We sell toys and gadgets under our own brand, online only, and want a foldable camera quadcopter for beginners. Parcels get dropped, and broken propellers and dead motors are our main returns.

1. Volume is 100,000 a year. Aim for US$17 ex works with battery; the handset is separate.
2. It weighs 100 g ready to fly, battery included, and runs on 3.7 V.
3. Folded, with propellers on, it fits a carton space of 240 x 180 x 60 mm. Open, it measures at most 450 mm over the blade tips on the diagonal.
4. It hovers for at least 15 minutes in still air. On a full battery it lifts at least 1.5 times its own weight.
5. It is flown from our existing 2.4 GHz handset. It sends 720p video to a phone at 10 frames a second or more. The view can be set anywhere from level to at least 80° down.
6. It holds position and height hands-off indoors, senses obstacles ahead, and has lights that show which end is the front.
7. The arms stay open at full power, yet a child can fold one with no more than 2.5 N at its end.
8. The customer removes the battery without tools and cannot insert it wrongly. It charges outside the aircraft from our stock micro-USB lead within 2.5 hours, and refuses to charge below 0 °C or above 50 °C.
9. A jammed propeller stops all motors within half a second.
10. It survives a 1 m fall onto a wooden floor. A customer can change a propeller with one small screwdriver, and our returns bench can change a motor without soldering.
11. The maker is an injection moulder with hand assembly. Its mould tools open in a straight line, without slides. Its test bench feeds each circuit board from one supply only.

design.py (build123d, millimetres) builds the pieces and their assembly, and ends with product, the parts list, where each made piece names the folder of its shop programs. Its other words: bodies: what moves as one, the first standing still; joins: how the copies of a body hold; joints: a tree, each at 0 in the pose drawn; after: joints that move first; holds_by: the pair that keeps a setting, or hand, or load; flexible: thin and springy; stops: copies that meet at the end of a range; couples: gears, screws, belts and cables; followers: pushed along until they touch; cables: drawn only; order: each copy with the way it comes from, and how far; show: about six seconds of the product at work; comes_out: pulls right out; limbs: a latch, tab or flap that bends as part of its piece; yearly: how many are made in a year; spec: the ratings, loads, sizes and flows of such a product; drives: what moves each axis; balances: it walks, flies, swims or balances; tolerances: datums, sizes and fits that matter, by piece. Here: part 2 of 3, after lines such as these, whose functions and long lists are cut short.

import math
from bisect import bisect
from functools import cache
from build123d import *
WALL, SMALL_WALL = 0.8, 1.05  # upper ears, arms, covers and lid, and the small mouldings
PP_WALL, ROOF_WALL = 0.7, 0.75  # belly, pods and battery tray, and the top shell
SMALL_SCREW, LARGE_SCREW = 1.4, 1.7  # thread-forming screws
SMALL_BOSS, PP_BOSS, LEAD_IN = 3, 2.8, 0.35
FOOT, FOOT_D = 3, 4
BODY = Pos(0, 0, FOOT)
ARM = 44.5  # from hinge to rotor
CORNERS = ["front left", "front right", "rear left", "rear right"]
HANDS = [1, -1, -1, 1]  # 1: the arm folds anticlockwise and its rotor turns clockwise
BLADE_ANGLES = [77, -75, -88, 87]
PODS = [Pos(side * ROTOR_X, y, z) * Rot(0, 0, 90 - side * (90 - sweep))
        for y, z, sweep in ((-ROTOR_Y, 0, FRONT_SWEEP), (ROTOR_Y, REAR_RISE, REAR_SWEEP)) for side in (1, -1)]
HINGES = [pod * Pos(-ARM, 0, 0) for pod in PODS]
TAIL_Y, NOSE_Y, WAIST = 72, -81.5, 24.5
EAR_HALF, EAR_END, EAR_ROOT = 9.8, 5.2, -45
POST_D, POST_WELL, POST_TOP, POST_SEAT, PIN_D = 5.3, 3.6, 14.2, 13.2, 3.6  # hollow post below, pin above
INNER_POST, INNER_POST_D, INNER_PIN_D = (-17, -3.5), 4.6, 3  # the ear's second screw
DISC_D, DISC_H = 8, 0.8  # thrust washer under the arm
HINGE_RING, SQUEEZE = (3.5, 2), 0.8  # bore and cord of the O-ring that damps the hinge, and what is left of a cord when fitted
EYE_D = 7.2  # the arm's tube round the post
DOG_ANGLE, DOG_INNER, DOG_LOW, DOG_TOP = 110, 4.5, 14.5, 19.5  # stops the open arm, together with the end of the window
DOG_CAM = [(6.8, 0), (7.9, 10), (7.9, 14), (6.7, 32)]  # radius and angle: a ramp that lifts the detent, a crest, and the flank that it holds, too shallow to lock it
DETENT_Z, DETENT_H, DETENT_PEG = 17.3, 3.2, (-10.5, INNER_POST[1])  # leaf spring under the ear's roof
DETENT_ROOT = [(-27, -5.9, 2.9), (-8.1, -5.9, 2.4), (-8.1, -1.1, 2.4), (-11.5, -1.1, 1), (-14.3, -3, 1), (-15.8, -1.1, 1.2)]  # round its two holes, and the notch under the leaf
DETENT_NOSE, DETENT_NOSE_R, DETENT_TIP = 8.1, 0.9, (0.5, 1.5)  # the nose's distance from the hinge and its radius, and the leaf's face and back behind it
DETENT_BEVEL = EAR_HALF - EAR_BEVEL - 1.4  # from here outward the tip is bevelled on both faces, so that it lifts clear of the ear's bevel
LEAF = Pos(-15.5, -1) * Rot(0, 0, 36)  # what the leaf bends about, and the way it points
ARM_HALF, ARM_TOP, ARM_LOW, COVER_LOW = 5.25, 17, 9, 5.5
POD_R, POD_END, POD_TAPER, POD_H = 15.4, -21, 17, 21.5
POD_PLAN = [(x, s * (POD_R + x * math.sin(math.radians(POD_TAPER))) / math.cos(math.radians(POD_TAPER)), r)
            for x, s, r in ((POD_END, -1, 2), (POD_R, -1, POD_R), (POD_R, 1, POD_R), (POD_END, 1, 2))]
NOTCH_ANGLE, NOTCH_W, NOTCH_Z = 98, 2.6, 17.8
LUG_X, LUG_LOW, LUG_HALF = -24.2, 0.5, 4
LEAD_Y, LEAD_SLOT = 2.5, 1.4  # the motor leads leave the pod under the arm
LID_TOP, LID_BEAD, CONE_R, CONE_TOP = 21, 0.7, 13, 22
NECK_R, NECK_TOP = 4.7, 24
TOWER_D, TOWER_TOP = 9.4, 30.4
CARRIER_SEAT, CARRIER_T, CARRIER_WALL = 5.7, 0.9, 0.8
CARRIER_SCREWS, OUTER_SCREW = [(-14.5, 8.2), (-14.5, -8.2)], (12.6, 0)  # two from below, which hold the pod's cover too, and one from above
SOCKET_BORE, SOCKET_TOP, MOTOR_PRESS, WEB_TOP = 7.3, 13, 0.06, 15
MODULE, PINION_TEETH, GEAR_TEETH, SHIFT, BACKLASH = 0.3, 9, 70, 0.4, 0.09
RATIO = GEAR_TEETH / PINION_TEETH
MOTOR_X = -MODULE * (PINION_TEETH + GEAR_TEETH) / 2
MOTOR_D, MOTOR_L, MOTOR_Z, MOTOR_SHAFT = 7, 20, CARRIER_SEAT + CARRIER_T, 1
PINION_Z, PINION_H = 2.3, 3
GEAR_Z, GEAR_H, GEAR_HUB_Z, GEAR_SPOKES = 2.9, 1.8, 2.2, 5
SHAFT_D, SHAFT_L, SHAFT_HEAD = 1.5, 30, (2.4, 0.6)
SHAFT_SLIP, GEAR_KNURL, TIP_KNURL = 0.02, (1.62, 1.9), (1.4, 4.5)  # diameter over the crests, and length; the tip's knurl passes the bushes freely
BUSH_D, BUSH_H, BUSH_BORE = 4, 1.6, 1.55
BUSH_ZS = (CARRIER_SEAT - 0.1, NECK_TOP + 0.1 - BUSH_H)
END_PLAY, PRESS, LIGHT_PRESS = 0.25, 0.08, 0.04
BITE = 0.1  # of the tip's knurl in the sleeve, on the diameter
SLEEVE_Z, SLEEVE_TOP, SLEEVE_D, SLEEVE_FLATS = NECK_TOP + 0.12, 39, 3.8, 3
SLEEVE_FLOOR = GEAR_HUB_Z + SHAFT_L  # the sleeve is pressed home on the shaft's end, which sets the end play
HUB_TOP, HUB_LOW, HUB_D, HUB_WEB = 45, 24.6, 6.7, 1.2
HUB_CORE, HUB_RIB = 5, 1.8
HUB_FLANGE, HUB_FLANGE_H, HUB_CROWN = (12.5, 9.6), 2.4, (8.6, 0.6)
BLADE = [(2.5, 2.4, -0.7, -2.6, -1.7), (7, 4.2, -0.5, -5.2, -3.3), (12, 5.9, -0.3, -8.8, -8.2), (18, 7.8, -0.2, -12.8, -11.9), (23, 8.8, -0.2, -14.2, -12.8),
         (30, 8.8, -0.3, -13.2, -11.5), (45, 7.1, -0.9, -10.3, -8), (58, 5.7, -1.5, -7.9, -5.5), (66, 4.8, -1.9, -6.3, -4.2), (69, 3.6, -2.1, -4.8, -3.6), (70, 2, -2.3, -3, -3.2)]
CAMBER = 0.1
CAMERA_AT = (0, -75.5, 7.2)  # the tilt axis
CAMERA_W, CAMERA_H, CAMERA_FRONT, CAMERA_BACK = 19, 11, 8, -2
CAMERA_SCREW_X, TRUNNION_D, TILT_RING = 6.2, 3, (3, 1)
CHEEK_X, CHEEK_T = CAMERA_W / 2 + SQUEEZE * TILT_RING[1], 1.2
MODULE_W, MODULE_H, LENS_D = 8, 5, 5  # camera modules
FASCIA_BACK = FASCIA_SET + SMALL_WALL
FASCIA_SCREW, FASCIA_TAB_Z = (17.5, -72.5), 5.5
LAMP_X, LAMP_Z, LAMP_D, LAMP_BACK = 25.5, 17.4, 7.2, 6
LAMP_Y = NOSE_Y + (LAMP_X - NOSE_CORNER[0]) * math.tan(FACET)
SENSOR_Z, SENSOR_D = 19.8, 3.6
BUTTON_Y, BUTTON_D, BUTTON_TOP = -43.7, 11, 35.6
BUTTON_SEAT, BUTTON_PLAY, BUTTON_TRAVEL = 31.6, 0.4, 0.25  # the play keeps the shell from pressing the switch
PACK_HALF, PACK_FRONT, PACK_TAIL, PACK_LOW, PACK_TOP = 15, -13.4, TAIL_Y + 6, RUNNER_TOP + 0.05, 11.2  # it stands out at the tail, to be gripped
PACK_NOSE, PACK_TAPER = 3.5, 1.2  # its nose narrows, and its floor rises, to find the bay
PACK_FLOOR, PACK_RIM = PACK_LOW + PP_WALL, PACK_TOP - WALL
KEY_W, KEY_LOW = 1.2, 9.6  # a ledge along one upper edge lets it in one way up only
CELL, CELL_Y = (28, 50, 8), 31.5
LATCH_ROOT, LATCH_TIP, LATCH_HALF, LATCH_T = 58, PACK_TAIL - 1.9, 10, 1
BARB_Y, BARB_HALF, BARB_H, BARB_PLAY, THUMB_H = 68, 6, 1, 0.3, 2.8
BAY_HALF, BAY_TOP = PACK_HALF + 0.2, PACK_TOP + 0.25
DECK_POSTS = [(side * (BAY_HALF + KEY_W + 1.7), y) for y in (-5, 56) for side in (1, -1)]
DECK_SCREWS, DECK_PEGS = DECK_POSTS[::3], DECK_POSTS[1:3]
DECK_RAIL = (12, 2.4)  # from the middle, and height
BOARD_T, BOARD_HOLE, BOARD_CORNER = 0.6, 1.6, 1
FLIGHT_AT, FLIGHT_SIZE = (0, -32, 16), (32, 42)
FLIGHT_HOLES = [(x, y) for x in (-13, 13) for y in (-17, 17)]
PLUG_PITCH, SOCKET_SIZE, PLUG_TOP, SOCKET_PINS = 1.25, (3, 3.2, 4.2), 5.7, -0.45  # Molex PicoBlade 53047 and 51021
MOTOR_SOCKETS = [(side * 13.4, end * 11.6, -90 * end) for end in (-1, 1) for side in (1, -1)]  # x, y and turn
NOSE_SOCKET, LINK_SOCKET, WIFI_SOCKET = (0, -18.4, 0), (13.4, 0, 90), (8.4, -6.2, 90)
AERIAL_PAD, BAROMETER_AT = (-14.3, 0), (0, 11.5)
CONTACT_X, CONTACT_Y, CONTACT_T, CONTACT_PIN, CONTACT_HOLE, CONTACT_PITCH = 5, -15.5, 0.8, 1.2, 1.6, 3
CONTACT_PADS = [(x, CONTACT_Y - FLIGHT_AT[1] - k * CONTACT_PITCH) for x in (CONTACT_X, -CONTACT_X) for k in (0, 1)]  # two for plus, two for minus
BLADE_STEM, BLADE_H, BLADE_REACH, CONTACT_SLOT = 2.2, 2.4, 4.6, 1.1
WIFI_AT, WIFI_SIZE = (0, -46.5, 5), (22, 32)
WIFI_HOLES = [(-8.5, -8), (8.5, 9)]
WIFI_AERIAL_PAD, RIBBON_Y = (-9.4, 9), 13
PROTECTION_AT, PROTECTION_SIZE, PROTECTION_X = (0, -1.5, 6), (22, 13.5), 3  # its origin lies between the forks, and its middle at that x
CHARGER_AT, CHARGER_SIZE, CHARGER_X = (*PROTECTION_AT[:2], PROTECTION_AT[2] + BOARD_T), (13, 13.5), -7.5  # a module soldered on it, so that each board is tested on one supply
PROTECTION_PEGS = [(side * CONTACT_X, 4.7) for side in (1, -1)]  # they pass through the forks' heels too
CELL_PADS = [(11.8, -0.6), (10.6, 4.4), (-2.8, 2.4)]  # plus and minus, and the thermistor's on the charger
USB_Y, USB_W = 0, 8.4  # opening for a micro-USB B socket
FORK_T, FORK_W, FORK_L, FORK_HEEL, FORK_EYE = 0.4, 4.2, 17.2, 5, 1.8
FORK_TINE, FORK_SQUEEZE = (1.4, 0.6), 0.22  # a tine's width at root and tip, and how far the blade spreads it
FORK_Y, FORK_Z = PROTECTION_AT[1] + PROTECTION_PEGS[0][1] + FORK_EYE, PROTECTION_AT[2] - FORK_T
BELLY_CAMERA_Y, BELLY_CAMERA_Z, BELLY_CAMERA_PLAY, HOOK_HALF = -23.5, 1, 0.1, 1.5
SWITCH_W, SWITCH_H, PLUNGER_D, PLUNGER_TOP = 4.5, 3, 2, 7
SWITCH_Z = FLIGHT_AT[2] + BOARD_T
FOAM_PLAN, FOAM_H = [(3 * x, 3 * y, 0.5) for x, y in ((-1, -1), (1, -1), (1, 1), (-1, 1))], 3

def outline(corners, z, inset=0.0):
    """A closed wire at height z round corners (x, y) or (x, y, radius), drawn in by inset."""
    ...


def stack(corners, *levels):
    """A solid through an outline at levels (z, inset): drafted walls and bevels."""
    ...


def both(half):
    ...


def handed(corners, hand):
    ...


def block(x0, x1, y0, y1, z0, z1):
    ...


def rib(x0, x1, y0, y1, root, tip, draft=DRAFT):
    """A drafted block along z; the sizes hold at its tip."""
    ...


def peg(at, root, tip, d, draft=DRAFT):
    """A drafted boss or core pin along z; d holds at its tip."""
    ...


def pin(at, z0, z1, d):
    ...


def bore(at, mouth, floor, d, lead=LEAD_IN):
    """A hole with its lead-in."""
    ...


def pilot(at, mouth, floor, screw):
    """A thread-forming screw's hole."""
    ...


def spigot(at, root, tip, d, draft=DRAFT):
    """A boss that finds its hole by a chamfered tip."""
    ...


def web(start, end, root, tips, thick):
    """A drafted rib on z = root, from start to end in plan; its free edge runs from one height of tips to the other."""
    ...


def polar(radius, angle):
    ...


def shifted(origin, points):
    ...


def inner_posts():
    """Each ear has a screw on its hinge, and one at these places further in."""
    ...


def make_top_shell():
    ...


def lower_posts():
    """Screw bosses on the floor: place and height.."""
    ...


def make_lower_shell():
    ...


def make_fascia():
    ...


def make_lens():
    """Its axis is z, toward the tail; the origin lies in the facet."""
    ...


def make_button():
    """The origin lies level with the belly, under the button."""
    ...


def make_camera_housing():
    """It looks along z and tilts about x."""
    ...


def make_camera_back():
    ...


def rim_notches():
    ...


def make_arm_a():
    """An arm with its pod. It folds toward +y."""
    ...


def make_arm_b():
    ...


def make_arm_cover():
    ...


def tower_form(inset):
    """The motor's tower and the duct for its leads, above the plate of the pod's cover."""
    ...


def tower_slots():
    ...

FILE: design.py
@cache
def make_pod_cover():
    under, hole, rim, motor_top = LID_TOP - PP_WALL, BUSH_D / 2 + CARRIER_WALL + 0.12, PP_WALL + 0.15, MOTOR_Z + MOTOR_L + 0.15
    with BuildPart() as cover:
        add(stack(POD_PLAN, (under, rim), (POD_H - 0.2, rim), (POD_H, rim + 0.2)))
        add([stack(POD_PLAN, (LID_TOP, rim + LID_BEAD + 0.2), (POD_H, rim + LID_BEAD)), pin((0, 0), 0, POD_H, 2 * CONE_R), *rim_notches()], mode=Mode.SUBTRACT)
        # A shallow cone blends into the neck, which the carrier's tube enters
        with BuildSketch(Plane.XZ):
            Polygon((NECK_R + 0.9, CONE_TOP), (NECK_R, CONE_TOP + 0.6), (NECK_R - 0.03, NECK_TOP - 0.6), (NECK_R - 0.6, NECK_TOP), (hole, NECK_TOP), (hole, NECK_TOP - 0.4), (hole + 0.3, NECK_TOP - PP_WALL),
                    (NECK_R - PP_WALL - 0.3, NECK_TOP - PP_WALL), (NECK_R - PP_WALL, CONE_TOP + 0.2), (NECK_R + 0.6, CONE_TOP - PP_WALL), (CONE_R - 0.3, under), (CONE_R + 0.3, under),
                    (CONE_R + 0.3, LID_TOP), (CONE_R, LID_TOP), align=None)
        revolve(axis=Axis.Z)
        add([Rot(0, 0, side * NOTCH_ANGLE) * block(POD_R - 2.2, POD_R - 0.2, -NOTCH_W / 2 + 0.1, NOTCH_W / 2 - 0.1, under, LID_TOP - 0.05) for side in (1, -1)])
        add(tower_form(0))
        add([rib(MOTOR_X + 2.5, -3, side * 2.9, side * (2.9 + PP_WALL), LID_TOP - 0.1, NECK_TOP - 0.6) & block(MOTOR_X, -NECK_R + 1.7, -9, 9, LID_TOP + 0.2, 40) for side in (1, -1)])  # webs from neck to tower
        add([*tower_form(PP_WALL), block(POD_END + 1.6, 0, -9, 9, 0, under)], mode=Mode.SUBTRACT)
        # Four ribs steady the motor's upper end, and their steps keep it down in its socket
        motor = Pos(MOTOR_X, 0, 0)
        add([motor * Rot(0, 0, a) * (rib(2, TOWER_D / 2 - 0.4, -0.35, 0.35, TOWER_TOP - PP_WALL, motor_top - 3) - bore((0, 0), motor_top - 3, motor_top, MOTOR_D + 0.2) - peg((0, 0), motor_top, TOWER_TOP, MOTOR_D - 1.5))
             for a in (55, 125, 235, 305)])
        # The cap is open toward the shaft, and the tower's sides are slotted: the rotor blows through here
        add(pin((MOTOR_X, 0), TOWER_TOP - PP_WALL, TOWER_TOP, TOWER_D - 2 * PP_WALL) & block(MOTOR_X, 0, -9, 9, 0, 40), mode=Mode.SUBTRACT)
        add(tower_slots(), mode=Mode.SUBTRACT)
        add([peg(at, under + 0.1, MOTOR_Z, PP_BOSS - 0.1) for at in CARRIER_SCREWS])
        add([pilot(at, MOTOR_Z, MOTOR_Z + 4.2, SMALL_SCREW) for at in CARRIER_SCREWS], mode=Mode.SUBTRACT)
    return cover.part


@cache
def make_carrier():
    """The motor's front end and the lower bush sit in one plate just over the gears, so the mesh cannot spread.."""
    motor, tube, socket = (MOTOR_X, 0), BUSH_D + 2 * CARRIER_WALL, SOCKET_BORE + 2 * CARRIER_WALL
    with BuildPart() as carrier:
        with BuildSketch(Plane.XY.offset(CARRIER_SEAT)):
            Polygon((MOTOR_X, -socket / 2), (0, -tube / 2), (0, tube / 2), (MOTOR_X, socket / 2), align=None)
            Circle(tube / 2 + 0.35)
            with Locations(motor):
                Circle(socket / 2 + 0.2)
            for start, end, wide in (*((motor, at, 4) for at in CARRIER_SCREWS), ((0, 0), OUTER_SCREW, 3)):
                SlotArc(Edge.make_line(start, end), wide)
            with Locations((-5, 0)):
                Circle(1.7, mode=Mode.SUBTRACT)
        extrude(amount=CARRIER_T)
        add([peg((0, 0), MOTOR_Z, NECK_TOP, tube), peg(motor, MOTOR_Z, SOCKET_TOP, socket)])
        # Two webs tie the tube to the socket, and one runs out to each screw
        add([web((-1, side * 2), (MOTOR_X + 2.2, side * 3.4), MOTOR_Z, (WEB_TOP, SOCKET_TOP - 2), CARRIER_WALL - 0.1) for side in (1, -1)])
        add(web((2.2, 0), (OUTER_SCREW[0] - 1.8, 0), MOTOR_Z, (SOCKET_TOP, MOTOR_Z + 1), CARRIER_WALL))
        for at in CARRIER_SCREWS:
            way = (Vector(*at) - Vector(*motor)).normalized()
            add(web(tuple(Vector(*motor) + way * 4)[:2], tuple(Vector(*at) - way * 1.7)[:2], MOTOR_Z, (SOCKET_TOP - 1, MOTOR_Z + 2), CARRIER_WALL))
        # Six ribs grip the can, which stands on the socket's floor
        add(bore(motor, SOCKET_TOP, MOTOR_Z, SOCKET_BORE, 0.25), mode=Mode.SUBTRACT)
        with BuildSketch(Plane.XY.offset(MOTOR_Z)), Locations(motor):
            with PolarLocations(SOCKET_BORE / 2, 6):
                Rectangle(0.8, 1.6)
        extrude(amount=SOCKET_TOP - MOTOR_Z - 0.3)
        add([bore(motor, SOCKET_TOP - 0.3, MOTOR_Z, MOTOR_D - MOTOR_PRESS, 0.2), pin(motor, 0, MOTOR_Z, 4.4), *(pin(at, 0, MOTOR_Z, BOARD_HOLE) for at in (*CARRIER_SCREWS, OUTER_SCREW))], mode=Mode.SUBTRACT)
        add([bore((0, 0), CARRIER_SEAT, BUSH_ZS[0] + BUSH_H, BUSH_D, 0.2), bore((0, 0), NECK_TOP, BUSH_ZS[1], BUSH_D, 0.2), peg((0, 0), CARRIER_SEAT, BUSH_ZS[1], BUSH_D - 0.6)], mode=Mode.SUBTRACT)
    return carrier.part


def detent_nose():
    """Where the nose's centre lies, about the hinge, when it touches the open dog's flank."""
    crest, foot = (polar(radius, DOG_ANGLE + angle) for radius, angle in DOG_CAM[2:])
    along = (foot - crest).normalized()
    start = crest + Vector(along.Y, -along.X) * DETENT_NOSE_R
    run = -start.dot(along)
    return start + along * (run - math.sqrt(run**2 - start.length**2 + DETENT_NOSE**2))


@cache
def make_detent_spring():
    """The leaf points along x. Turned over, it serves an arm of the other hand.."""
    nose, r = detent_nose(), DETENT_NOSE_R
    out = nose.normalized()
    tip = [(*tuple(nose + out * x + Vector(-out.Y, out.X) * y)[:2], radius) for x, y, radius in ((DETENT_TIP[0], r, 0.2), (-r, r, r), (-r, -r, r), (DETENT_TIP[1], -r, 1.2))]
    with BuildPart() as spring:
        with BuildSketch(LEAF.inverse()):
            add(Face(outline([*DETENT_ROOT, *tip], 0)))
            with Locations(INNER_POST, DETENT_PEG):
                Circle((INNER_PIN_D - PRESS) / 2, mode=Mode.SUBTRACT)
        extrude(amount=DETENT_H / 2, both=True)
        with BuildSketch(LEAF.inverse() * Plane.YZ.location):
            face = DETENT_H / 2
            Polygon((DETENT_BEVEL, face), (DETENT_BEVEL + face, 0), (DETENT_BEVEL, -face), (EAR_HALF, -face), (EAR_HALF, face), align=None)
        extrude(amount=EAR_HALF, both=True, mode=Mode.SUBTRACT)
    return spring.part


def gear_outline(teeth, shift):
    """Involute teeth of 20 degrees; a tooth points along x."""
    pitch, angle = MODULE * teeth / 2, math.radians(20)
    base, tip, root = pitch * math.cos(angle), pitch + MODULE * (0.92 + shift), pitch - MODULE * (1.4 - shift)
    involute = lambda a: math.tan(a) - a
    half = lambda r: (MODULE * (math.pi / 2 + 2 * shift * math.tan(angle)) - BACKLASH / 2) / (2 * pitch) + involute(angle) - involute(math.acos(min(base / r, 1)))
    at = lambda r, a: (r * math.cos(a), r * math.sin(a))
    start, edges = max(root, base), []
    radii = (start, (start + tip) / 2, tip)
    for k in range(teeth):
        a, step = 2 * math.pi * k / teeth, 2 * math.pi / teeth
        rising, falling = [at(r, a - half(r)) for r in radii], [at(r, a + half(r)) for r in reversed(radii)]
        gap = [falling[-1], *([at(root, a + half(start)), at(root, a + step - half(start))] if root < base else []), at(start, a + step - half(start))]
        edges += [Edge.make_three_point_arc(*rising), Edge.make_line(rising[-1], falling[0]), Edge.make_three_point_arc(*falling), *map(Edge.make_line, gap, gap[1:])]
    return Face(Wire(edges))


@cache
def make_main_gear():
    with BuildPart() as gear:
        with BuildSketch(Plane.XY.offset(GEAR_Z)):
            add(gear_outline(GEAR_TEETH, -SHIFT))
            Circle(MODULE * GEAR_TEETH / 2 - 1.5, mode=Mode.SUBTRACT)
        extrude(amount=GEAR_H)
        with BuildSketch(Plane.XY.offset(GEAR_Z + GEAR_H / 2)):
            with PolarLocations(0, GEAR_SPOKES):
                Rectangle(MODULE * GEAR_TEETH / 2 - 1.2, 1.3, align=(Align.MIN, Align.CENTER))
        extrude(amount=0.55, both=True)
        # The hub's upper face is the thrust bearing; the gate lies on the wider lower one. The bore slides over the journal and grips only its knurl
        add([peg((0, 0), GEAR_Z + GEAR_H / 2, z, d) for z, d in ((GEAR_HUB_Z, 4.4), (BUSH_ZS[0] - END_PLAY, 3.4))])
        add(bore((0, 0), GEAR_HUB_Z, BUSH_ZS[0], SHAFT_D + SHAFT_SLIP, 0.15), mode=Mode.SUBTRACT)
    return gear.part


def shaft_profile(journal=SHAFT_D):
    r, (head, high), seat, tip, neck = journal / 2, SHAFT_HEAD, GEAR_KNURL[0] / 2, TIP_KNURL[0] / 2, SHAFT_L - TIP_KNURL[1]
    return [(0, -high), (head / 2 - 0.2, -high), (head / 2, 0.2 - high), (head / 2, 0), (seat, 0), (seat, GEAR_KNURL[1]), (r, GEAR_KNURL[1] + 0.2),
            (r, neck - 0.2), (tip, neck), (tip, SHAFT_L - 0.3), (tip - 0.15, SHAFT_L), (0, SHAFT_L)]


@cache
def make_shaft():
    """The origin lies under the head.; its knurls are drawn plain, at their crests."""
    with BuildPart() as shaft:
        with BuildSketch(Plane.XZ):
            Polygon(*shaft_profile(), align=None)
        revolve(axis=Axis.Z)
    return shaft.part


@cache
def make_bush():
    with BuildPart() as bush:
        Cylinder((BUSH_D + LIGHT_PRESS) / 2, BUSH_H, align=(Align.CENTER, Align.CENTER, Align.MIN))
        chamfer(bush.edges().filter_by(GeomType.CIRCLE), 0.1)
        Hole(BUSH_BORE / 2)
    return bush.part


def sleeve_form(play, low):
    """Round, with two flats that drive the propeller, so that its screw carries no torque."""
    half = SLEEVE_FLATS / 2 + play
    return peg((0, 0), low, SLEEVE_TOP, SLEEVE_D + 2 * play) & rib(-4, 4, -half, half, low, SLEEVE_TOP)


@cache
def make_sleeve():
    with BuildPart() as sleeve:
        add(sleeve_form(0, SLEEVE_Z))
        add([bore((0, 0), SLEEVE_Z, SLEEVE_FLOOR - TIP_KNURL[1] + 0.3, SHAFT_D + SHAFT_SLIP, 0.2), pin((0, 0), SLEEVE_Z, SLEEVE_FLOOR, TIP_KNURL[0] - BITE),
             pilot((0, 0), SLEEVE_TOP, SLEEVE_FLOOR + 1.5, SMALL_SCREW)], mode=Mode.SUBTRACT)
    return sleeve.part


def blade_rows(count=22):
    """Rows at steps that shrink toward the tip, on smooth curves through BLADE, which never overshoot it."""
    steps = [math.hypot(b[0] - a[0], b[3] - a[3]) for a, b in zip(BLADE, BLADE[1:])]
    rates = [[(v - u) / h for u, v in zip(a, b)] for a, b, h in zip(BLADE, BLADE[1:], steps)]
    slopes = [rates[0], *([2 * p * q / (p + q) if p * q > 0 else 0 for p, q in zip(a, b)] for a, b in zip(rates, rates[1:])), rates[-1]]
    starts, rows = [sum(steps[:k]) for k in range(len(steps))], []
    for i in range(count):
        s = sum(steps) * math.sin(1.25 * i / (count - 1)) / math.sin(1.25)
        k = bisect(starts, s) - 1
        t, h = (s - starts[k]) / steps[k], steps[k]
        rows.append([(1 + 2 * t) * (1 - t) ** 2 * a + t * (1 - t) ** 2 * h * p + t * t * (3 - 2 * t) * b + t * t * (t - 1) * h * q
                     for a, b, p, q in zip(BLADE[k], BLADE[k + 1], slopes[k], slopes[k + 1])])
    return rows


def blade_arc(row, depth):
    """Leading edge, crown and trailing edge of a blade's section, at a fraction of its thickness under the top."""
    r, y0, z0, y1, z1 = row
    lead, trail = Vector(r, y0, HUB_TOP + z0), Vector(r, y1, HUB_TOP + z1)
    normal, rise = Vector(0, z1 - z0, y0 - y1), math.atan2(z0 - z1, y0 - y1)
    thick = PP_WALL * depth
    down = lambda angle: Vector(0, 0, thick / math.cos(angle))
    crown = (lead + trail) / 2 + normal * CAMBER
    return lead - down(rise - 3.5 * CAMBER), crown - down(rise) * (1.04 + 0.3 * (1 - r / BLADE[-1][0]) ** 5), trail - down(rise + 2 * CAMBER)


@cache
def make_propeller_a():
    """Turns anticlockwise, seen from above."""
    sections = []
    for row in blade_rows():
        top, under = blade_arc(row, 0), blade_arc(row, 1)
        sections.append(Wire([Edge.make_three_point_arc(*top), Edge.make_line(top[2], under[2]), Edge.make_three_point_arc(*under[::-1]), Edge.make_line(under[0], top[0])]))
    blade = Solid.make_loft(sections)
    with BuildPart() as propeller:
        with BuildSketch(Plane.XY.offset(HUB_TOP - HUB_FLANGE_H)):
            SlotOverall(*HUB_FLANGE, rotation=20)
        extrude(amount=HUB_FLANGE_H - HUB_CROWN[1] + 0.2)
        fillet(propeller.edges().group_by(Axis.Z)[-1], 0.4)
        add(peg((0, 0), HUB_TOP - HUB_CROWN[1], HUB_TOP, HUB_CROWN[0] - 0.6, 0.5))
        add(peg((0, 0), HUB_TOP - 1, HUB_LOW, HUB_D))
        add([blade, Rot(0, 0, 180) * blade])
        add(peg((0, 0), HUB_TOP + 1, SLEEVE_TOP + HUB_WEB, 4.7), mode=Mode.SUBTRACT)
        # The hub is cored out to four ribs, of which the two wide ones lie on the sleeve's flats
        ribs = [rib(-x, x, -y, y, SLEEVE_TOP, HUB_LOW) for x, y in ((HUB_D, PP_WALL / 2), (HUB_RIB / 2, HUB_D))]
        add(peg((0, 0), HUB_LOW, SLEEVE_TOP, HUB_CORE).cut(*ribs), mode=Mode.SUBTRACT)
        add([sleeve_form(0.05, HUB_LOW - 1), pin((0, 0), SLEEVE_TOP - 1, HUB_TOP, SMALL_SCREW + 0.2)], mode=Mode.SUBTRACT)
    return propeller.part


@cache
def make_propeller_b():
    with BuildPart() as propeller:
        add(make_propeller_a())
        mirror(about=Plane.XZ, mode=Mode.REPLACE)
    return propeller.part


@cache
def make_hinge_disc():
    with BuildPart() as disc:
        Cylinder(DISC_D / 2, DISC_H, align=(Align.CENTER, Align.CENTER, Align.MIN))
        Hole(POST_D / 2 + 0.2)
    return disc.part


@cache
def make_deck():
    """The roof of the battery bay: two rails from its mouth to its end, on two cross bars.."""
    (x, front), (_, rear), (rail, high), mouth = DECK_POSTS[0], DECK_POSTS[2], DECK_RAIL, TAIL_Y - 1.4
    with BuildPart() as deck:
        for side in (1, -1):
            with BuildSketch(Plane.YZ.offset(side * rail)):
                Polygon((front, BAY_TOP), (mouth - 3, BAY_TOP), (mouth, BAY_TOP + WALL), (mouth, BAY_TOP + high), (front, BAY_TOP + high), align=None)
            extrude(amount=WALL / 2, both=True)
        with BuildSketch(Plane.XY.offset(BAY_TOP)):
            with Locations((0, front), (0, rear)):
                SlotCenterToCenter(2 * x, 3.4)
            with Locations(*DECK_POSTS):
                Circle(BOARD_HOLE / 2, mode=Mode.SUBTRACT)
        extrude(amount=WALL)
    return deck.part


def pack_plan(key=0.0):
    left = [(PACK_HALF - PACK_TAPER, PACK_FRONT, 1), (PACK_HALF, PACK_FRONT + PACK_NOSE, 3), (PACK_HALF, PACK_TAIL, 2.5)]
    keyed = [left[0], (PACK_HALF + key, PACK_FRONT + PACK_NOSE, 3), (PACK_HALF + key, PACK_TAIL, 2.5)]
    return [*keyed, *both(left)[3:]]


def pack_ramp(inset):
    rise = math.degrees(math.atan2(PACK_TAPER, PACK_NOSE))
    return Pos(0, PACK_FRONT + PACK_NOSE, PACK_LOW + 1.06 * inset) * Rot(-rise, 0, 0) * block(-30, 30, -10, 3, -10, 0)


def pack_room(inset):
    return stack(pack_plan(), (PACK_LOW + inset, inset + 0.1), (PACK_RIM + 2, inset - 0.02)) - pack_ramp(inset)


def pack_openings():
    """Flared slots for the two blades, and the notch for the charging socket. The lid closes them from above."""
    half, wall, (_, y, z) = CONTACT_SLOT / 2, PACK_FRONT + PP_WALL - 0.3, CHARGER_AT
    flare = [(half, PACK_FRONT + 2), (half, wall), (half + 1.2, wall - 1.2)]
    slots = [Pos(x, 0) * stack(both(flare), (FORK_Z - BLADE_H + 0.6, 0), (PACK_RIM + 2, -0.08)) for x in (CONTACT_X, -CONTACT_X)]
    return [*slots, rib(-PACK_HALF - 2, 2 - PACK_HALF, y + USB_Y - USB_W / 2, y + USB_Y + USB_W / 2, PACK_RIM + 2, z + 0.2)]


def charger_vents():
    """Narrow slots over and under the board only: the cell's room is closed."""
    with BuildSketch() as vents:
        with Locations((0, PROTECTION_AT[1] - 2)), GridLocations(2.4, 1, 10, 1):
            SlotOverall(7.5, 1.1, rotation=90)
    return vents.sketch


@cache
def make_battery_tray():
    floor, (_, board_y, board_z) = PACK_FLOOR - 0.1, PROTECTION_AT
    with BuildPart() as tray:
        add([stack(pack_plan(), (PACK_LOW, 0.1), (PACK_RIM, 0)), stack(pack_plan(KEY_W), (KEY_LOW, 0.05), (PACK_RIM, 0))])
        add([pack_ramp(0), pack_room(PP_WALL), *pack_openings()], mode=Mode.SUBTRACT)
        # Two walls part the cell's room from the board and from the latch; the leads pass over the front one
        for end, top in ((1, PACK_RIM), (-1, board_z + 1.6)):
            y = CELL_Y + end * (CELL[1] / 2 + 0.3)
            add(rib(0.5 - PACK_HALF, PACK_HALF - 0.5, y, y + end * PP_WALL, floor, top))
        # The latch is a tongue in the floor. The thumb that grips the pack's tail presses its two ridges, which lifts the barb
        add(block(-LATCH_HALF, LATCH_HALF, LATCH_ROOT - 0.5, LATCH_TIP, PACK_LOW, PACK_LOW + LATCH_T))
        with BuildSketch(Plane.XY.offset(PACK_LOW)):
            add(charger_vents())
            with Locations((0, LATCH_ROOT)):
                Rectangle(2 * LATCH_HALF + 2, LATCH_TIP - LATCH_ROOT + 1, align=(Align.CENTER, Align.MIN))
                Rectangle(2 * LATCH_HALF, LATCH_TIP - LATCH_ROOT, align=(Align.CENTER, Align.MIN), mode=Mode.SUBTRACT)
        extrude(amount=LATCH_T, mode=Mode.SUBTRACT)
        with BuildSketch(Plane.YZ):
            Polygon((BARB_Y - 3, PACK_LOW), (BARB_Y - 0.6, PACK_LOW - BARB_H), (BARB_Y, PACK_LOW - BARB_H), (BARB_Y, PACK_LOW), align=None)
        extrude(amount=BARB_HALF, both=True)
        add([rib(-BARB_HALF, BARB_HALF, y - LATCH_T, y - 0.1, PACK_LOW, PACK_LOW - high) for y, high in ((LATCH_TIP, THUMB_H), (LATCH_TIP - 2.2, THUMB_H - 0.5))])
        # Pegs through forks and boards put them in line with the slots; four ledges carry the boards' outer edges
        for at in shifted(PROTECTION_AT, PROTECTION_PEGS):
            add([peg(at, floor, FORK_Z, 2.6), spigot(at, FORK_Z, CHARGER_AT[2] + 2, BOARD_HOLE - 0.1, 0)])
        for side, top in ((1, board_z), (-1, CHARGER_AT[2])):
            add([rib(side * (PACK_HALF - 2), side * (PACK_HALF - 0.5), y - PP_WALL / 2, y + PP_WALL / 2, floor, top) for y in (board_y - 5.6, board_y + 5)])
    return tray.part


@cache
def make_battery_lid():
    with BuildPart() as lid:
        add(stack(pack_plan(KEY_W), (PACK_RIM, 0), (PACK_TOP, 0.02)))
        add(Pos(0, PACK_FRONT, PACK_TOP - LEAD_IN) * Rot(25, 0, 0) * block(-30, 30, -2, 2, 0, 3), mode=Mode.SUBTRACT)
        with BuildSketch(Plane.XY.offset(PACK_RIM)):  # a lip at each end locates it
            add(Face(outline(pack_plan(), 0, PP_WALL + 0.08), [outline(pack_plan(), 0, 2 * PP_WALL + 0.08)]))
            with Locations((0, PACK_FRONT + PACK_NOSE + 2)):
                Rectangle(2 * PACK_HALF, TAIL_Y - PACK_FRONT - PACK_NOSE, align=(Align.CENTER, Align.MIN), mode=Mode.SUBTRACT)
        extrude(amount=-1)
        with BuildSketch(Plane.XY.offset(PACK_RIM)):
            add(charger_vents())
            with Locations((0, LATCH_ROOT + 0.5)):  # behind the cell's wall
                RectangleRounded(2 * LATCH_HALF + 5, TAIL_Y - LATCH_ROOT - 1, 2, align=(Align.CENTER, Align.MIN))
        extrude(amount=WALL, mode=Mode.SUBTRACT)
        with BuildSketch(Plane.XY.offset(PACK_TOP)):  # ribs for the finger
            with Locations((0, (TAIL_Y + PACK_TAIL) / 2 + 0.3)), GridLocations(1, 2, 1, 3):
                SlotOverall(2 * LATCH_HALF, 0.8)
        extrude(amount=0.5)
        for at, (*_, z) in zip(shifted(PROTECTION_AT, PROTECTION_PEGS), (PROTECTION_AT, CHARGER_AT)):  # they cap the tray's pegs and hold the boards down
            add(peg(at, PACK_RIM + 0.1, z + BOARD_T, SMALL_BOSS))
            add(bore(at, z + BOARD_T, PACK_RIM - 0.5, BOARD_HOLE, 0.15), mode=Mode.SUBTRACT)
    return lid.part


def blade_contact_outline():
    """In the flat: x toward the tail from the rear leg, y up from the flight board's underside. Two legs keep it from turning."""
    middle, reach = FORK_Z + FORK_T / 2 - FLIGHT_AT[2], PACK_FRONT - CONTACT_Y + BLADE_REACH
    low, high, stem, p, front = middle - BLADE_H / 2, middle + BLADE_H / 2, BLADE_STEM / 2, CONTACT_PIN / 2, -CONTACT_PITCH
    legs = [corner for x in (0, front) for corner in ((x + p, 0), (x + p, 1.6, 0.4), (x - p, 1.6, 0.4), (x - p, 0))]
    return [(-stem, low, 0.5), (reach, low, 0.8), (reach, high, 0.8), (stem, high, 0.5), (stem, 0), *legs[:-1], (front - p, -1.3, 0.4), (-stem, -2, 0.5)]


def fork_outline():
    """In the flat: x toward the mouth. Long tapered tines spring three times as far as the blade spreads them."""
    half, tip_r, slope = FORK_W / 2, 0.5, math.radians(30)
    apex = CONTACT_T / 2 - FORK_SQUEEZE - tip_r * (1 / math.cos(slope) - 1)  # the corner's radius ends on the gap
    inner, x = half - FORK_TINE[0], FORK_L - 1.3
    run = (inner - apex) / math.tan(slope)
    side = [(0, half, 0.4), (FORK_HEEL, half), (x - run, inner + FORK_TINE[1]), (FORK_L, inner + FORK_TINE[1] + 0.1, 0.2), (FORK_L, apex + (FORK_L - x) * math.tan(slope)),
            (x, apex, tip_r), (x - run, inner, 0.5), (FORK_HEEL, inner, 0.6)]
    return [*side, *reversed(handed(side, -1))]


@cache
def make_blade_contact():
    with BuildPart() as contact:
        extrude(Face(outline(blade_contact_outline(), 0)), CONTACT_T, dir=(0, 0, 1))
    return contact.part


@cache
def make_fork_contact():
    with BuildPart() as contact:
        extrude(Face(outline(fork_outline(), 0)), FORK_T, dir=(0, 0, 1))
        with Locations((FORK_EYE, 0, FORK_T)):
            Hole(BOARD_HOLE / 2)
    return contact.part


def board(size, holes, slots=(), middle=0.0):
    with BuildPart() as part:
        with BuildSketch():
            with Locations((middle, 0)):
                RectangleRounded(*size, BOARD_CORNER)
            with Locations(*holes):
                Circle(BOARD_HOLE / 2, mode=Mode.SUBTRACT)
            for at in slots:
                with Locations(at):
                    Circle(CONTACT_HOLE / 2, mode=Mode.SUBTRACT)
        extrude(amount=BOARD_T)
    return part.part


def make_flight_board():
    return board(FLIGHT_SIZE, FLIGHT_HOLES, CONTACT_PADS)


def make_wifi_board():
    return board(WIFI_SIZE, WIFI_HOLES)


def make_protection_board():
    return board(PROTECTION_SIZE, PROTECTION_PEGS, middle=PROTECTION_X)


def make_charger_board():
    return board(CHARGER_SIZE, PROTECTION_PEGS[1:], middle=CHARGER_X)


def make_barometer_foam():
    with BuildPart() as foam:
        extrude(Face(outline(FOAM_PLAN, 0)), FOAM_H, dir=(0, 0, 1))
    return foam.part


# Bought parts


def make_motor_can():
    with BuildPart() as can:
        Cylinder(MOTOR_D / 2, MOTOR_L, align=(Align.CENTER, Align.CENTER, Align.MIN))
        chamfer(can.edges().filter_by(GeomType.CIRCLE).sort_by(Axis.Z)[0], 0.3)
        add(pin((0, 0), 0, MOTOR_L - 2, MOTOR_SHAFT + 0.04), mode=Mode.SUBTRACT)
    return can.part


def make_motor_rotor():
    with BuildPart() as rotor:
        add(pin((0, 0), PINION_Z - MOTOR_Z, MOTOR_L - 2.05, MOTOR_SHAFT))
    return rotor.part


def make_pinion():
    with BuildPart() as pinion:
        with BuildSketch():
            add(gear_outline(PINION_TEETH, SHIFT))
            Circle(MOTOR_SHAFT / 2 - 0.01, mode=Mode.SUBTRACT)
        extrude(amount=PINION_H)
    return pinion.part

def make_camera_module():
    """It looks along z; the origin is its shoulder."""
    with BuildPart() as module:
        Box(MODULE_W, MODULE_W, MODULE_H, align=(Align.CENTER, Align.CENTER, Align.MAX))
        add(pin((0, 0), 0, 0.8, LENS_D))
        with Locations((0, 0, 0.8)):
            Cone(0.8, 1.7, 0.5, align=(Align.CENTER, Align.CENTER, Align.MAX), mode=Mode.SUBTRACT)
    return module.part


def make_obstacle_sensor():
    with BuildPart() as sensor:
        Box(8, 5, 3, align=(Align.CENTER, Align.CENTER, Align.MAX))
        add(pin((0, 0), 0, 1.4, SENSOR_D))
        fillet(sensor.edges().sort_by(Axis.Z)[-1], 0.8)
    return sensor.part


def make_led():
    with BuildPart() as led:
        add([pin((0, 0), 0, 1, 3.8), pin((0, 0), 1, 3.7, 3), block(-1.5, 1.5, -0.25, 0.25, -4, 0)])
        with Locations((0, 0, 3.7)):
            Sphere(1.5)
    return led.part


def make_switch_body():
    with BuildPart() as body:
        Box(SWITCH_W, SWITCH_W, SWITCH_H, align=(Align.CENTER, Align.CENTER, Align.MIN))
        add([pin((0, 0), 1 - BUTTON_TRAVEL, SWITCH_H - 0.4, PLUNGER_D + 1.1), pin((0, 0), 1, SWITCH_H, PLUNGER_D + 0.1)], mode=Mode.SUBTRACT)
    return body.part


def make_switch_plunger():
    with BuildPart() as plunger:
        add([pin((0, 0), 1, SWITCH_H - 0.4, PLUNGER_D + 1), pin((0, 0), 1, PLUNGER_TOP, PLUNGER_D)])
    return plunger.part


def plug_outline(ways, more=0.0):
    """The section that plug and socket share; two ribs on one side key it."""
    long = (ways - 1) * PLUG_PITCH + SOCKET_SIZE[0] - 1
    with BuildSketch() as section:
        Rectangle(long + more, 2 + more)
        with Locations((0, 1)), GridLocations(long - 0.7, 1, 2, 1):
            Rectangle(0.7 + more, 0.6 + more)
    return section.sketch


def make_socket(ways):
    section = plug_outline(ways)
    with BuildPart() as socket:
        Box((ways - 1) * PLUG_PITCH + SOCKET_SIZE[0], *SOCKET_SIZE[1:], align=(Align.CENTER, Align.CENTER, Align.MIN))
        extrude(Pos(0, 0, PLUG_TOP - 4) * section, 4, mode=Mode.SUBTRACT)
    return socket.part


def make_plug(ways):
    section = plug_outline(ways, 0.02)
    with BuildPart() as plug:
        extrude(Pos(0, 0, PLUG_TOP - 4) * section, 4)
        with Locations((0, 0, PLUG_TOP)):
            Box((ways - 1) * PLUG_PITCH + SOCKET_SIZE[0], 2, 0.8, align=(Align.CENTER, Align.CENTER, Align.MAX))
    return plug.part


def make_cell():
    with BuildPart() as cell:
        Box(*CELL, align=(Align.CENTER, Align.CENTER, Align.MIN))
        fillet(cell.edges().filter_by(Axis.Y), 1.5)
    return cell.part


def make_o_ring(bore, cord):
    with BuildPart() as ring:
        Torus((bore + cord) / 2, cord / 2)
    return ring.part


@cache
def make_screw(d, length):
    """A pan-head thread-forming screw with a cross recess. The plastic that it displaces locks it."""
    head, high = 1.9 * d, 0.82 * d
    with BuildPart() as screw:
        with BuildSketch(Plane.XZ):
            Polygon((0, -length), (0.1 * d, -length), (d / 2, 0.8 * d - length), (d / 2, 0), (head / 2, 0), (head / 2, 0.58 * high), (0.35 * head, high), (0, high), align=None)
        revolve(axis=Axis.Z)
        with BuildSketch(Plane.XY.offset(high)):
            Rectangle(d, 0.25 * d)
            Rectangle(0.25 * d, d)
        extrude(amount=-0.55 * high, mode=Mode.SUBTRACT)
    return screw.part


# Places
FLIP = Rot(180, 0, 0)
CAMERA = BODY * Pos(*CAMERA_AT) * Rot(90, 0, 0)
LAMPS = [BODY * Pos(side * LAMP_X, LAMP_Y, LAMP_Z) * Rot(-90, 0, 0) * Rot(0, 0, 90 - 90 * side) for side in (1, -1)]
DRIVES, EARS = [BODY * pod for pod in PODS], [BODY * hinge for hinge in HINGES]
DETENTS = [ear * Pos(0, 0, DETENT_Z + DETENT_H / 2) * Rot(90 - 90 * hand, 0, 0) * LEAF for ear, hand in zip(EARS, HANDS)]
ROTORS = [pod * Rot(0, 0, angle) for pod, angle in zip(DRIVES, BLADE_ANGLES)]
MOTORS = [pod * Pos(MOTOR_X, 0, MOTOR_Z) for pod in DRIVES]
PINIONS = [pod * Pos(MOTOR_X, 0, PINION_Z) * Rot(0, 0, 180 / PINION_TEETH - RATIO * angle) for pod, angle in zip(DRIVES, BLADE_ANGLES)]
SWITCH = BODY * Pos(0, BUTTON_Y, SWITCH_Z)
FLIGHT, WIFI, PROTECTION, CHARGER = (BODY * Pos(*at) for at in (FLIGHT_AT, WIFI_AT, PROTECTION_AT, CHARGER_AT))
on_board = lambda place, x, y, turn=0: place * Pos(x, y, BOARD_T) * Rot(0, 0, turn)
MOTOR_PLUGS, NOSE_PLUG = [on_board(FLIGHT, *at) for at in MOTOR_SOCKETS], on_board(FLIGHT, *NOSE_SOCKET)
LINK_PLUGS = [on_board(FLIGHT, *LINK_SOCKET), on_board(WIFI, *WIFI_SOCKET)]
A_ARMS, B_ARMS = (0, 3), (1, 2)

if __name__ == "__main__":
    carrier, cover, can, rotor, pinion = make_carrier(), make_arm_cover(), make_motor_can(), make_motor_rotor(), make_pinion()
    led, module, hinge_ring, tilt_ring = make_led(), make_camera_module(), make_o_ring(*HINGE_RING), make_o_ring(*TILT_RING)
    short_screw, long_screw, shell_screw = make_screw(SMALL_SCREW, 4), make_screw(SMALL_SCREW, 5), make_screw(LARGE_SCREW, 5)
    assembly = Compound(children=[
        BODY * make_lower_shell(),  # Lower shell-1
        BODY * make_top_shell(),  # Top shell-1
        BODY * make_fascia(),  # Fascia-1
        BODY * make_deck(),  # Deck-1
        BODY * Pos(0, BUTTON_Y, 0) * make_button(),  # Button-1
        *[lamp * make_lens() for lamp in LAMPS],  # Headlight lens
        *[lamp * Pos(0, 0, LAMP_BACK + 1) * FLIP * led for lamp in LAMPS],  # LED
        BODY * Pos(0, NOSE_Y + FASCIA_BACK, SENSOR_Z) * Rot(90, 0, 0) * make_obstacle_sensor(),  # Obstacle sensor-1
        CAMERA * make_camera_housing(),  # Camera housing-1
        CAMERA * make_camera_back(),  # Camera back-1
        CAMERA * Pos(0, 0, CAMERA_FRONT - SMALL_WALL) * module,  # Nose camera-1
        *[CAMERA * Pos(side * (CAMERA_W / 2 + CHEEK_X) / 2, 0, 0) * Rot(0, 90, 0) * tilt_ring for side in (1, -1)],  # Tilt ring
        *[CAMERA * Pos(side * CAMERA_SCREW_X, 0, CAMERA_BACK - SMALL_WALL) * FLIP * short_screw for side in (1, -1)],  # Camera screw
        BODY * Pos(0, BELLY_CAMERA_Y, BELLY_CAMERA_Z) * FLIP * module,  # Belly camera-1
        WIFI * make_wifi_board(),  # Wi-Fi board-1
        FLIGHT * make_flight_board(),  # Flight board-1
        SWITCH * make_switch_body(),  # Power switch-1
        SWITCH * make_switch_plunger(),  # Switch plunger-1
        *[place * make_socket(2) for place in MOTOR_PLUGS],  # Motor socket
        *[place * make_plug(2) for place in MOTOR_PLUGS],  # Motor plug
        NOSE_PLUG * make_socket(7),  # Nose socket-1
        NOSE_PLUG * make_plug(7),  # Nose plug-1
        *[place * make_socket(4) for place in LINK_PLUGS],  # Link socket
        *[place * make_plug(4) for place in LINK_PLUGS],  # Link plug
        on_board(FLIGHT, *BAROMETER_AT) * make_barometer_foam(),  # Barometer foam-1
        *[BODY * Pos(x - CONTACT_T / 2, CONTACT_Y, FLIGHT_AT[2]) * Plane.YZ.location * make_blade_contact() for x in (CONTACT_X, -CONTACT_X)],  # Blade contact
        *[BODY * Pos(*at, top + BOARD_T) * short_screw for at, top in lower_posts()[:6]],  # Board screw
        *[BODY * Pos(*at, BAY_TOP + WALL) * short_screw for at in DECK_SCREWS],  # Deck screw
        *[BODY * Pos(*at, FASCIA_TAB_Z + 1.1) * short_screw for at in both([FASCIA_SCREW])],  # Fascia screw
        *[ear * Pos(0, 0, POST_SEAT - 1) * FLIP * shell_screw for ear in EARS],  # Shell screw
        *[BODY * place * Pos(0, 0, POST_SEAT - 1) * FLIP * long_screw for place in inner_posts()],  # Ear screw
        *[ear * Pos(0, 0, COVER_LOW - DISC_H) * make_hinge_disc() for ear in EARS],  # Hinge disc
        *[ear * Pos(0, 0, ARM_TOP + SQUEEZE * HINGE_RING[1] / 2) * hinge_ring for ear in EARS],  # Hinge ring
        *[place * make_detent_spring() for place in DETENTS],  # Detent spring
        *[DRIVES[k] * make_arm_a() for k in A_ARMS],  # Arm A
        *[DRIVES[k] * make_arm_b() for k in B_ARMS],  # Arm B
        *[pod * cover for pod in DRIVES],  # Arm cover
        *[pod * Pos(LUG_X, 0, COVER_LOW) * FLIP * short_screw for pod in DRIVES],  # Cover screw
        *[pod * carrier for pod in DRIVES],  # Motor carrier
        *[pod * make_pod_cover() for pod in DRIVES],  # Pod cover
        *[pod * Pos(*at, CARRIER_SEAT - WALL) * FLIP * long_screw for pod in DRIVES for at in CARRIER_SCREWS],  # Carrier screw
        *[pod * Pos(*OUTER_SCREW, MOTOR_Z) * short_screw for pod in DRIVES],  # Outer screw
        *[pod * Pos(0, 0, z) * make_bush() for pod in DRIVES for z in BUSH_ZS],  # Bush
        *[place * can for place in MOTORS],  # Motor
        *[place * rotor for place in MOTORS],  # Motor shaft
        *[place * pinion for place in PINIONS],  # Pinion
        *[place * make_main_gear() for place in ROTORS],  # Main gear
        *[place * Pos(0, 0, GEAR_HUB_Z) * make_shaft() for place in ROTORS],  # Rotor shaft
        *[place * make_sleeve() for place in ROTORS],  # Hub sleeve
        *[ROTORS[k] * make_propeller_a() for k in B_ARMS],  # Propeller A
        *[ROTORS[k] * make_propeller_b() for k in A_ARMS],  # Propeller B
        *[place * Pos(0, 0, SLEEVE_TOP + HUB_WEB) * long_screw for place in ROTORS],  # Propeller screw
        BODY * make_battery_tray(),  # Battery tray-1
        BODY * make_battery_lid(),  # Battery lid-1
        BODY * Pos(0, CELL_Y, PACK_FLOOR) * make_cell(),  # Cell-1
        PROTECTION * make_protection_board(),  # Protection board-1
        CHARGER * make_charger_board(),  # Charger board-1
        *[BODY * Pos(x, FORK_Y, FORK_Z) * Rot(0, 0, -90) * make_fork_contact() for x in (CONTACT_X, -CONTACT_X)],  # Fork contact
    ])

UP, DOWN, AFT, AHEAD = (0, 0, 1), (0, 0, -1), (0, 1, 0), (0, -1, 0)
LEAD, THIN_LEAD = 0.7, 0.5  # 28 and 32 AWG


def spot(place, *point):
    return [round(v, 3) for v in (place * Pos(*point)).position]


def run(body, place, *points):
    """Points (position, direction) of a cable, given in a place's coordinates."""
    return [[body, spot(place, *at), [round(b - a, 3) for a, b in zip(spot(place, 0, 0, 0), spot(place, *way))]] for at, way in points]


def terminal(plug, ways, way):
    return spot(plug, (way - (ways - 1) / 2) * PLUG_PITCH, 0, PLUG_TOP)


def into(end, side, high=3.0):
    """The last bend of a lead that comes from that side (x, y) and drops into its plug."""
    x, y, z = end
    return run("frame", Pos(), ((x + high * side[0], y + high * side[1], z + high), (-side[0], -side[1], 0)), (end, DOWN))


def motor_lead(k, pole):
    """From the motor's end cap down the duct, under the arm's ribs, past the eye on the inside of the fold and through the ear's grip, to its plug."""
    hand, side, y, z = HANDS[k], 1 - 2 * (k % 2), HANDS[k] * (0.9 * pole - 0.45), ARM_LOW - 1.9 + 0.8 * pole
    top, x, inward = MOTOR_Z + MOTOR_L, MOTOR_X - 1.8, (-1, 0, 0)
    in_arm = run(f"{CORNERS[k]} arm", DRIVES[k], ((x, y, top), UP), ((x - 2.1, y, top + 2.1), inward), ((x - 4.2, y, top), DOWN), ((x - 4.2, y + hand * 1.5, z + 3), DOWN),
                 ((POD_END, hand * LEAD_Y, z), inward), ((-ARM + 8, hand * LEAD_Y, z), inward), ((-ARM, hand * (EYE_D / 2 + 0.6), z), inward))
    grip = (INNER_POST[0], hand * (INNER_POST[1] + INNER_POST_D / 2 + 0.1 + LEAD * (pole + 0.5)), ARM_LOW - 1)
    in_ear = run("frame", EARS[k], ((-9, hand * (0.8 + LEAD * pole), z), (-1, -hand * 0.4, 0)), (grip, inward), ((-24, hand * (1.5 + LEAD * pole), z + 4), (-1, 0, 0.6)))
    along = run("frame", BODY, ((side * (21 - pole), 22, 21), AHEAD), ((side * (21 - pole), -12, 23), AHEAD)) if k > 1 else []
    return in_arm + in_ear + along + into(terminal(MOTOR_PLUGS[k], 2, pole), (side, 0))


def lamp_lead(k, pole):
    side = 1 - 2 * k
    return run("frame", LAMPS[k], ((2.5 * pole - 1.25, 0, LAMP_BACK + 5), UP)) + into(terminal(NOSE_PLUG, 7, 3 + side * (2 + pole)), (0.6 * side, -0.8))


def link_lead(way):
    """Supply and serial line, from the Wi-Fi board round the flight board's edge."""
    start, edge = terminal(LINK_PLUGS[1], 4, way), FLIGHT_SIZE[0] / 2 + 3
    x, y, z = start
    return run("frame", Pos(), (start, UP), ((x + 3, y - 0.8, z + 2.5), (1, -0.3, 0)), ((edge, y + 1, z + 7), (0, 0.6, 1))) + into(terminal(LINK_PLUGS[0], 4, way), (1, 0))


def cell_lead(k):
    x, y, z = spot(CHARGER if k == 2 else PROTECTION, *CELL_PADS[k], BOARD_T)
    return run("battery", Pos(), ((x, CELL_Y - CELL[1] / 2, FOOT + PACK_FLOOR + CELL[2] - 1.2), AHEAD), ((x, y, z), DOWN))


# Electrics. VBAT: the cell, 3.7 V, 3 A in hover and 8 A at most, on 22 AWG leads to its protection board (10 A fuse; over-charge, over-discharge,
#   short circuit), then through two forks and two blades to the flight board.
# Charging: 5 V at the charger board's micro-USB socket, which the bay covers; 0.67 A, then 4.2 V, with a lamp. The cell's thermistor stops it outside 5 to 45 C.
# VSW: VBAT behind the power latch, 0.4 A. The flight board and the Wi-Fi board make their own 3 V and 3.3 V from it.
# Motors: on VBAT, 1 A in hover and 1.9 A at most, with one low-side MOSFET, a flywheel diode and a shunt each, on a pair of 28 AWG leads with a plug.
#   A blocked rotor draws over 4 A; the controller stops all four when one shunt shows 3 A for 0.3 s. No brakes or encoders.
# Headlights: on VBAT, 18 mA each at most from a fifth MOSFET, on a pair each. Obstacle sensor: 3 V, ground and signal. All seven share one plug.
# Inertial sensor, barometer, receiver and power key sit on the flight board. The key sets the latch; a long press drops it, and all gates fall low.
# Wi-Fi board: VSW, ground and a serial pair from the flight board. Each radio has a quarter-wave wire whose far end is free.
# Video: the nose camera compresses its own frames, 720p at 15 a second and about 6 Mbit/s, and hands them over on an 8-bit bus.
ribbon_z = WIFI_AT[2] + BOARD_T + 0.6
cables = [
    *({"d": LEAD, "finish": f"{(('red', 'blue'), ('white', 'black'))[HANDS[k] < 0][pole]} plastic", "through": motor_lead(k, pole)} for k in range(4) for pole in (0, 1)),
    *({"d": THIN_LEAD, "finish": f"{('red', 'black')[pole]} plastic", "through": lamp_lead(k, pole)} for k in (0, 1) for pole in (0, 1)),
    *({"d": THIN_LEAD, "finish": f"{colour} plastic", "through": run("frame", BODY, (((way - 3) * PLUG_PITCH, NOSE_Y + FASCIA_BACK + 3, SENSOR_Z), AFT)) + into(terminal(NOSE_PLUG, 7, way), (0, -1))}
      for way, colour in enumerate(("red", "yellow", "black"), 2)),
    *({"d": LEAD, "finish": f"{colour} plastic", "through": link_lead(way)} for way, colour in enumerate(("red", "black", "yellow", "white"))),
    *({"d": d, "finish": f"{colour} plastic", "through": cell_lead(k)} for k, (d, colour) in enumerate(((1.2, "red"), (1.2, "black"), (THIN_LEAD, "white")))),
    {"d": 0.2, "finish": "orange plastic", "through": run("camera", CAMERA, ((0, 0, CAMERA_FRONT - SMALL_WALL - MODULE_H), DOWN), ((0, 0, CAMERA_BACK - SMALL_WALL), DOWN))
     + run("frame", BODY, ((0, CAMERA_AT[1] + 8, CAMERA_AT[2] + 4), AFT), ((0, WIFI_AT[1] - RIBBON_Y - 2, ribbon_z), AFT), ((0, WIFI_AT[1] - RIBBON_Y, ribbon_z - 0.5), AFT))},
    {"d": 0.2, "finish": "orange plastic", "through": run("frame", BODY, ((0, BELLY_CAMERA_Y, BELLY_CAMERA_Z + MODULE_H), UP), ((0, BELLY_CAMERA_Y - 3, ribbon_z + 1.5), AHEAD), ((0, WIFI_AT[1] + RIBBON_Y, ribbon_z - 0.5), AHEAD))},
    {"d": LEAD, "finish": "white plastic", "through": run("frame", FLIGHT, ((*AERIAL_PAD, BOARD_T), UP), ((AERIAL_PAD[0], 7, 12.5), AFT), ((AERIAL_PAD[0], 22, 12.5), AFT))},
    {"d": LEAD, "finish": "grey plastic", "through": run("frame", WIFI, ((*WIFI_AERIAL_PAD, BOARD_T), UP)) + run("frame", BODY, ((-13, -35, 10), (-1, 1, 0)), ((-21, -24, 8), AFT), ((-21, -13, 8), AFT))},
]

BLACK, GREY = "#303133 plastic", "#c4c5c4 plastic"
MOTOR = f"coreless brushed motor {MOTOR_D} x {MOTOR_L}, 3.7 V, 55000 rpm"
TACT_SWITCH = "tactile switch C&K PTS647, 4.5 x 4.5 x 7, 1.8 N"
SHORT_SCREW, LONG_SCREW, SHELL_SCREW = {"bought": "TAPPING 1.4x4"}, {"bought": "TAPPING 1.4x5"}, {"bought": "TAPPING 1.7x5"}
CONNECTORS = {"Motor": (2, 0.055, 0.04), "Link": (4, 0.09, 0.07), "Nose": (7, 0.15, 0.12)}  # ways, and grams of socket and plug
moulded = lambda folder, material="ABS", finish=BLACK: {"folder": folder, "material": material, "finish": finish}
copies = lambda name, count, first=1: [f"{name}-{first + k}" for k in range(count)]
PARKED = [hand * angle + lean for hand, angle, lean in zip(HANDS, BLADE_ANGLES, (30, 30, -25, -25))]  # the turn that lays the folded arms' blades side by side
FLIGHT_SPIN = 5 * 360
KNURL_BAND, KNURL_BORE_BAND, BUSH_BAND, BUSH_SEAT_BAND = [0, 0.05], [-0.02, 0.045], [-0.01, 0.012], [-0.04, 0.03]  # under and over
ARMS = ["Arm A-1", "Arm B-1", "Arm B-2", "Arm A-2"]
PROPELLERS = ["Propeller B-1", "Propeller A-1", "Propeller A-2", "Propeller B-2"]
FLIGHT_SOCKETS = [*copies("Motor socket", 4), "Nose socket-1", "Link socket-1"]
plugs = lambda sockets: [name.replace("socket", "plug") for name in sockets]


def put(names, way, travel=30):
    return {"put": names if isinstance(names, list) else [names], "from": list(way), "travel": travel}


def arm_steps(k):
    """The motor goes in last and from above, so it can be changed without drawing the rotor."""
    n, corner = k + 1, CORNERS[k]
    return [
        {"group": f"{corner} motor", "steps": [{"put": [f"Motor-{n}", f"Motor shaft-{n}"]}, put(f"Pinion-{n}", DOWN)]},
        {"group": f"{corner} gear", "steps": [{"put": [f"Rotor shaft-{n}"]}, put(f"Main gear-{n}", UP, 40)]},
        {"group": f"{corner} drive", "steps": [{"put": [f"Motor carrier-{n}"]}, put(f"Bush-{2 * n - 1}", DOWN), put(f"Bush-{2 * n}", UP), put(f"@{corner} gear", DOWN, 40),
                                               put(f"Hub sleeve-{n}", UP), put(f"@{corner} motor", UP, 40)]},
        {"group": f"{corner} arm", "steps": [{"put": [ARMS[k]]}, put(f"@{corner} drive", UP), put(f"Outer screw-{n}", UP), put(f"Pod cover-{n}", UP, 40),
                                             put(copies("Carrier screw", 2, 2 * n - 1), DOWN), put(f"Arm cover-{n}", DOWN), put(f"Cover screw-{n}", DOWN)]},
    ]


product = {
    "name": "Folding camera quadcopter",
    "yearly": 100000,
    "pieces": {
        "Lower shell": moulded("lower_shell", "PP"),
        "Top shell": moulded("top_shell", "PP", GREY),
        "Fascia": moulded("fascia"),
        "Deck": moulded("deck", "PP"),
        "Button": moulded("button", finish="#58595b plastic"),
        "Headlight lens": moulded("lens", "PC", "clear"),
        "Camera housing": moulded("camera_housing"),
        "Camera back": moulded("camera_back"),
        "Arm A": moulded("arm_a", "PP"),
        "Arm B": moulded("arm_b", "PP"),
        "Arm cover": moulded("arm_cover", "PP"),
        "Pod cover": moulded("pod_cover", "PP"),
        "Motor carrier": moulded("carrier", "PA6-GF30"),
        "Hinge disc": moulded("hinge_disc", "acetal (POM)", "white plastic"),
        "Detent spring": moulded("detent_spring", "acetal (POM)", "white plastic"),
        "Main gear": moulded("main_gear", "acetal (POM)", "white plastic"),
        "Hub sleeve": moulded("sleeve", "acetal (POM)", "white plastic"),
        "Propeller A": moulded("propeller_a", "PP", "#48494b plastic"),
        "Propeller B": moulded("propeller_b", "PP", "#48494b plastic"),
        "Battery tray": moulded("battery_tray", "PP"),
        "Battery lid": moulded("battery_lid", "PP"),
        "Rotor shaft": {"folder": "shaft", "material": "stainless steel 420", "finish": "stainless steel"},
        "Bush": {"folder": "bush", "material": "sintered bronze", "finish": "bronze"},
        "Blade contact": {"folder": "blade_contact", "material": "brass C260", "finish": "tin"},
        "Fork contact": {"folder": "fork_contact", "material": "phosphor bronze", "finish": "tin", "flexible": True},
        "Barometer foam": {"folder": "barometer_foam", "material": "foam", "finish": "black foam"},
        "Flight board": {"folder": "flight_board", "material": "FR4", "finish": "green plastic"},
        "Wi-Fi board": {"folder": "wifi_board", "material": "FR4", "finish": "green plastic"},
        "Protection board": {"folder": "protection_board", "material": "FR4", "finish": "green plastic"},
        "Charger board": {"folder": "charger_board", "material": "FR4", "finish": "green plastic"},
        "Motor": {"bought": MOTOR, "material": "steel", "finish": "nickel", "grams": 3.15},
        "Motor shaft": {"bought": MOTOR, "material": "steel", "finish": "steel", "grams": 0.14},
        "Pinion": {"bought": f"pinion module {MODULE}, {PINION_TEETH} teeth, profile shift +{SHIFT}, bore {MOTOR_SHAFT}", "material": "brass", "finish": "brass", "grams": 0.14},
        "Cell": {"bought": "lithium-polymer pouch cell 802850, 3.7 V 1200 mAh 10 C, with 10k thermistor", "finish": "aluminium", "grams": 22},
        "Nose camera": {"bought": "camera module OV2640, 720p JPEG, 8 x 8 with 24-way ribbon", "finish": "#1b2440 plastic", "grams": 0.4},
        "Belly camera": {"bought": "camera module VGA 8 x 8 with ribbon", "finish": "#1b2440 plastic", "grams": 0.4},
        "Obstacle sensor": {"bought": "infrared reflex obstacle sensor 3 V", "finish": "#20202a plastic", "grams": 0.2},
        "LED": {"bought": "LED 3", "finish": "white plastic"},
        "Power switch": {"bought": TACT_SWITCH, "finish": "steel", "grams": 0.1},
        "Switch plunger": {"bought": TACT_SWITCH, "finish": "black plastic", "grams": 0.02},
        **{f"{name} {half}": {"bought": f"{half} Molex PicoBlade {series}, {ways} ways", "finish": "#efe6cf plastic", "grams": grams}
           for name, (ways, *masses) in CONNECTORS.items() for half, series, grams in zip(("socket", "plug"), (53047, 51021), masses)},
        "Hinge ring": {"bought": "ORING 3.5x2"},
        "Tilt ring": {"bought": "ORING 3x1"},
        **dict.fromkeys(("Camera screw", "Board screw", "Deck screw", "Fascia screw", "Cover screw", "Outer screw"), SHORT_SCREW),
        **dict.fromkeys(("Carrier screw", "Ear screw", "Propeller screw"), LONG_SCREW),
        "Shell screw": SHELL_SCREW,
    },
    "bodies": {
        "frame": ["Lower shell-1"],
        "camera": ["Camera housing-1", "Camera back-1", "Nose camera-1", *copies("Camera screw", 2)],
        "button": ["Button-1", "Switch plunger-1"],
        "battery": ["Battery tray-1", "Battery lid-1", "Cell-1", "Protection board-1", "Charger board-1", *copies("Fork contact", 2)],
        **{f"{c} arm": [ARMS[n - 1], *(f"{name}-{n}" for name in ("Arm cover", "Cover screw", "Motor carrier", "Outer screw", "Pod cover", "Motor")),
                        *copies("Carrier screw", 2, 2 * n - 1), *copies("Bush", 2, 2 * n - 1)] for n, c in enumerate(CORNERS, 1)},
        **{f"{c} rotor": [f"Main gear-{n}", f"Rotor shaft-{n}", f"Hub sleeve-{n}", PROPELLERS[n - 1], f"Propeller screw-{n}"] for n, c in enumerate(CORNERS, 1)},
        **{f"{c} motor": [f"Motor shaft-{n}", f"Pinion-{n}"] for n, c in enumerate(CORNERS, 1)},
    },
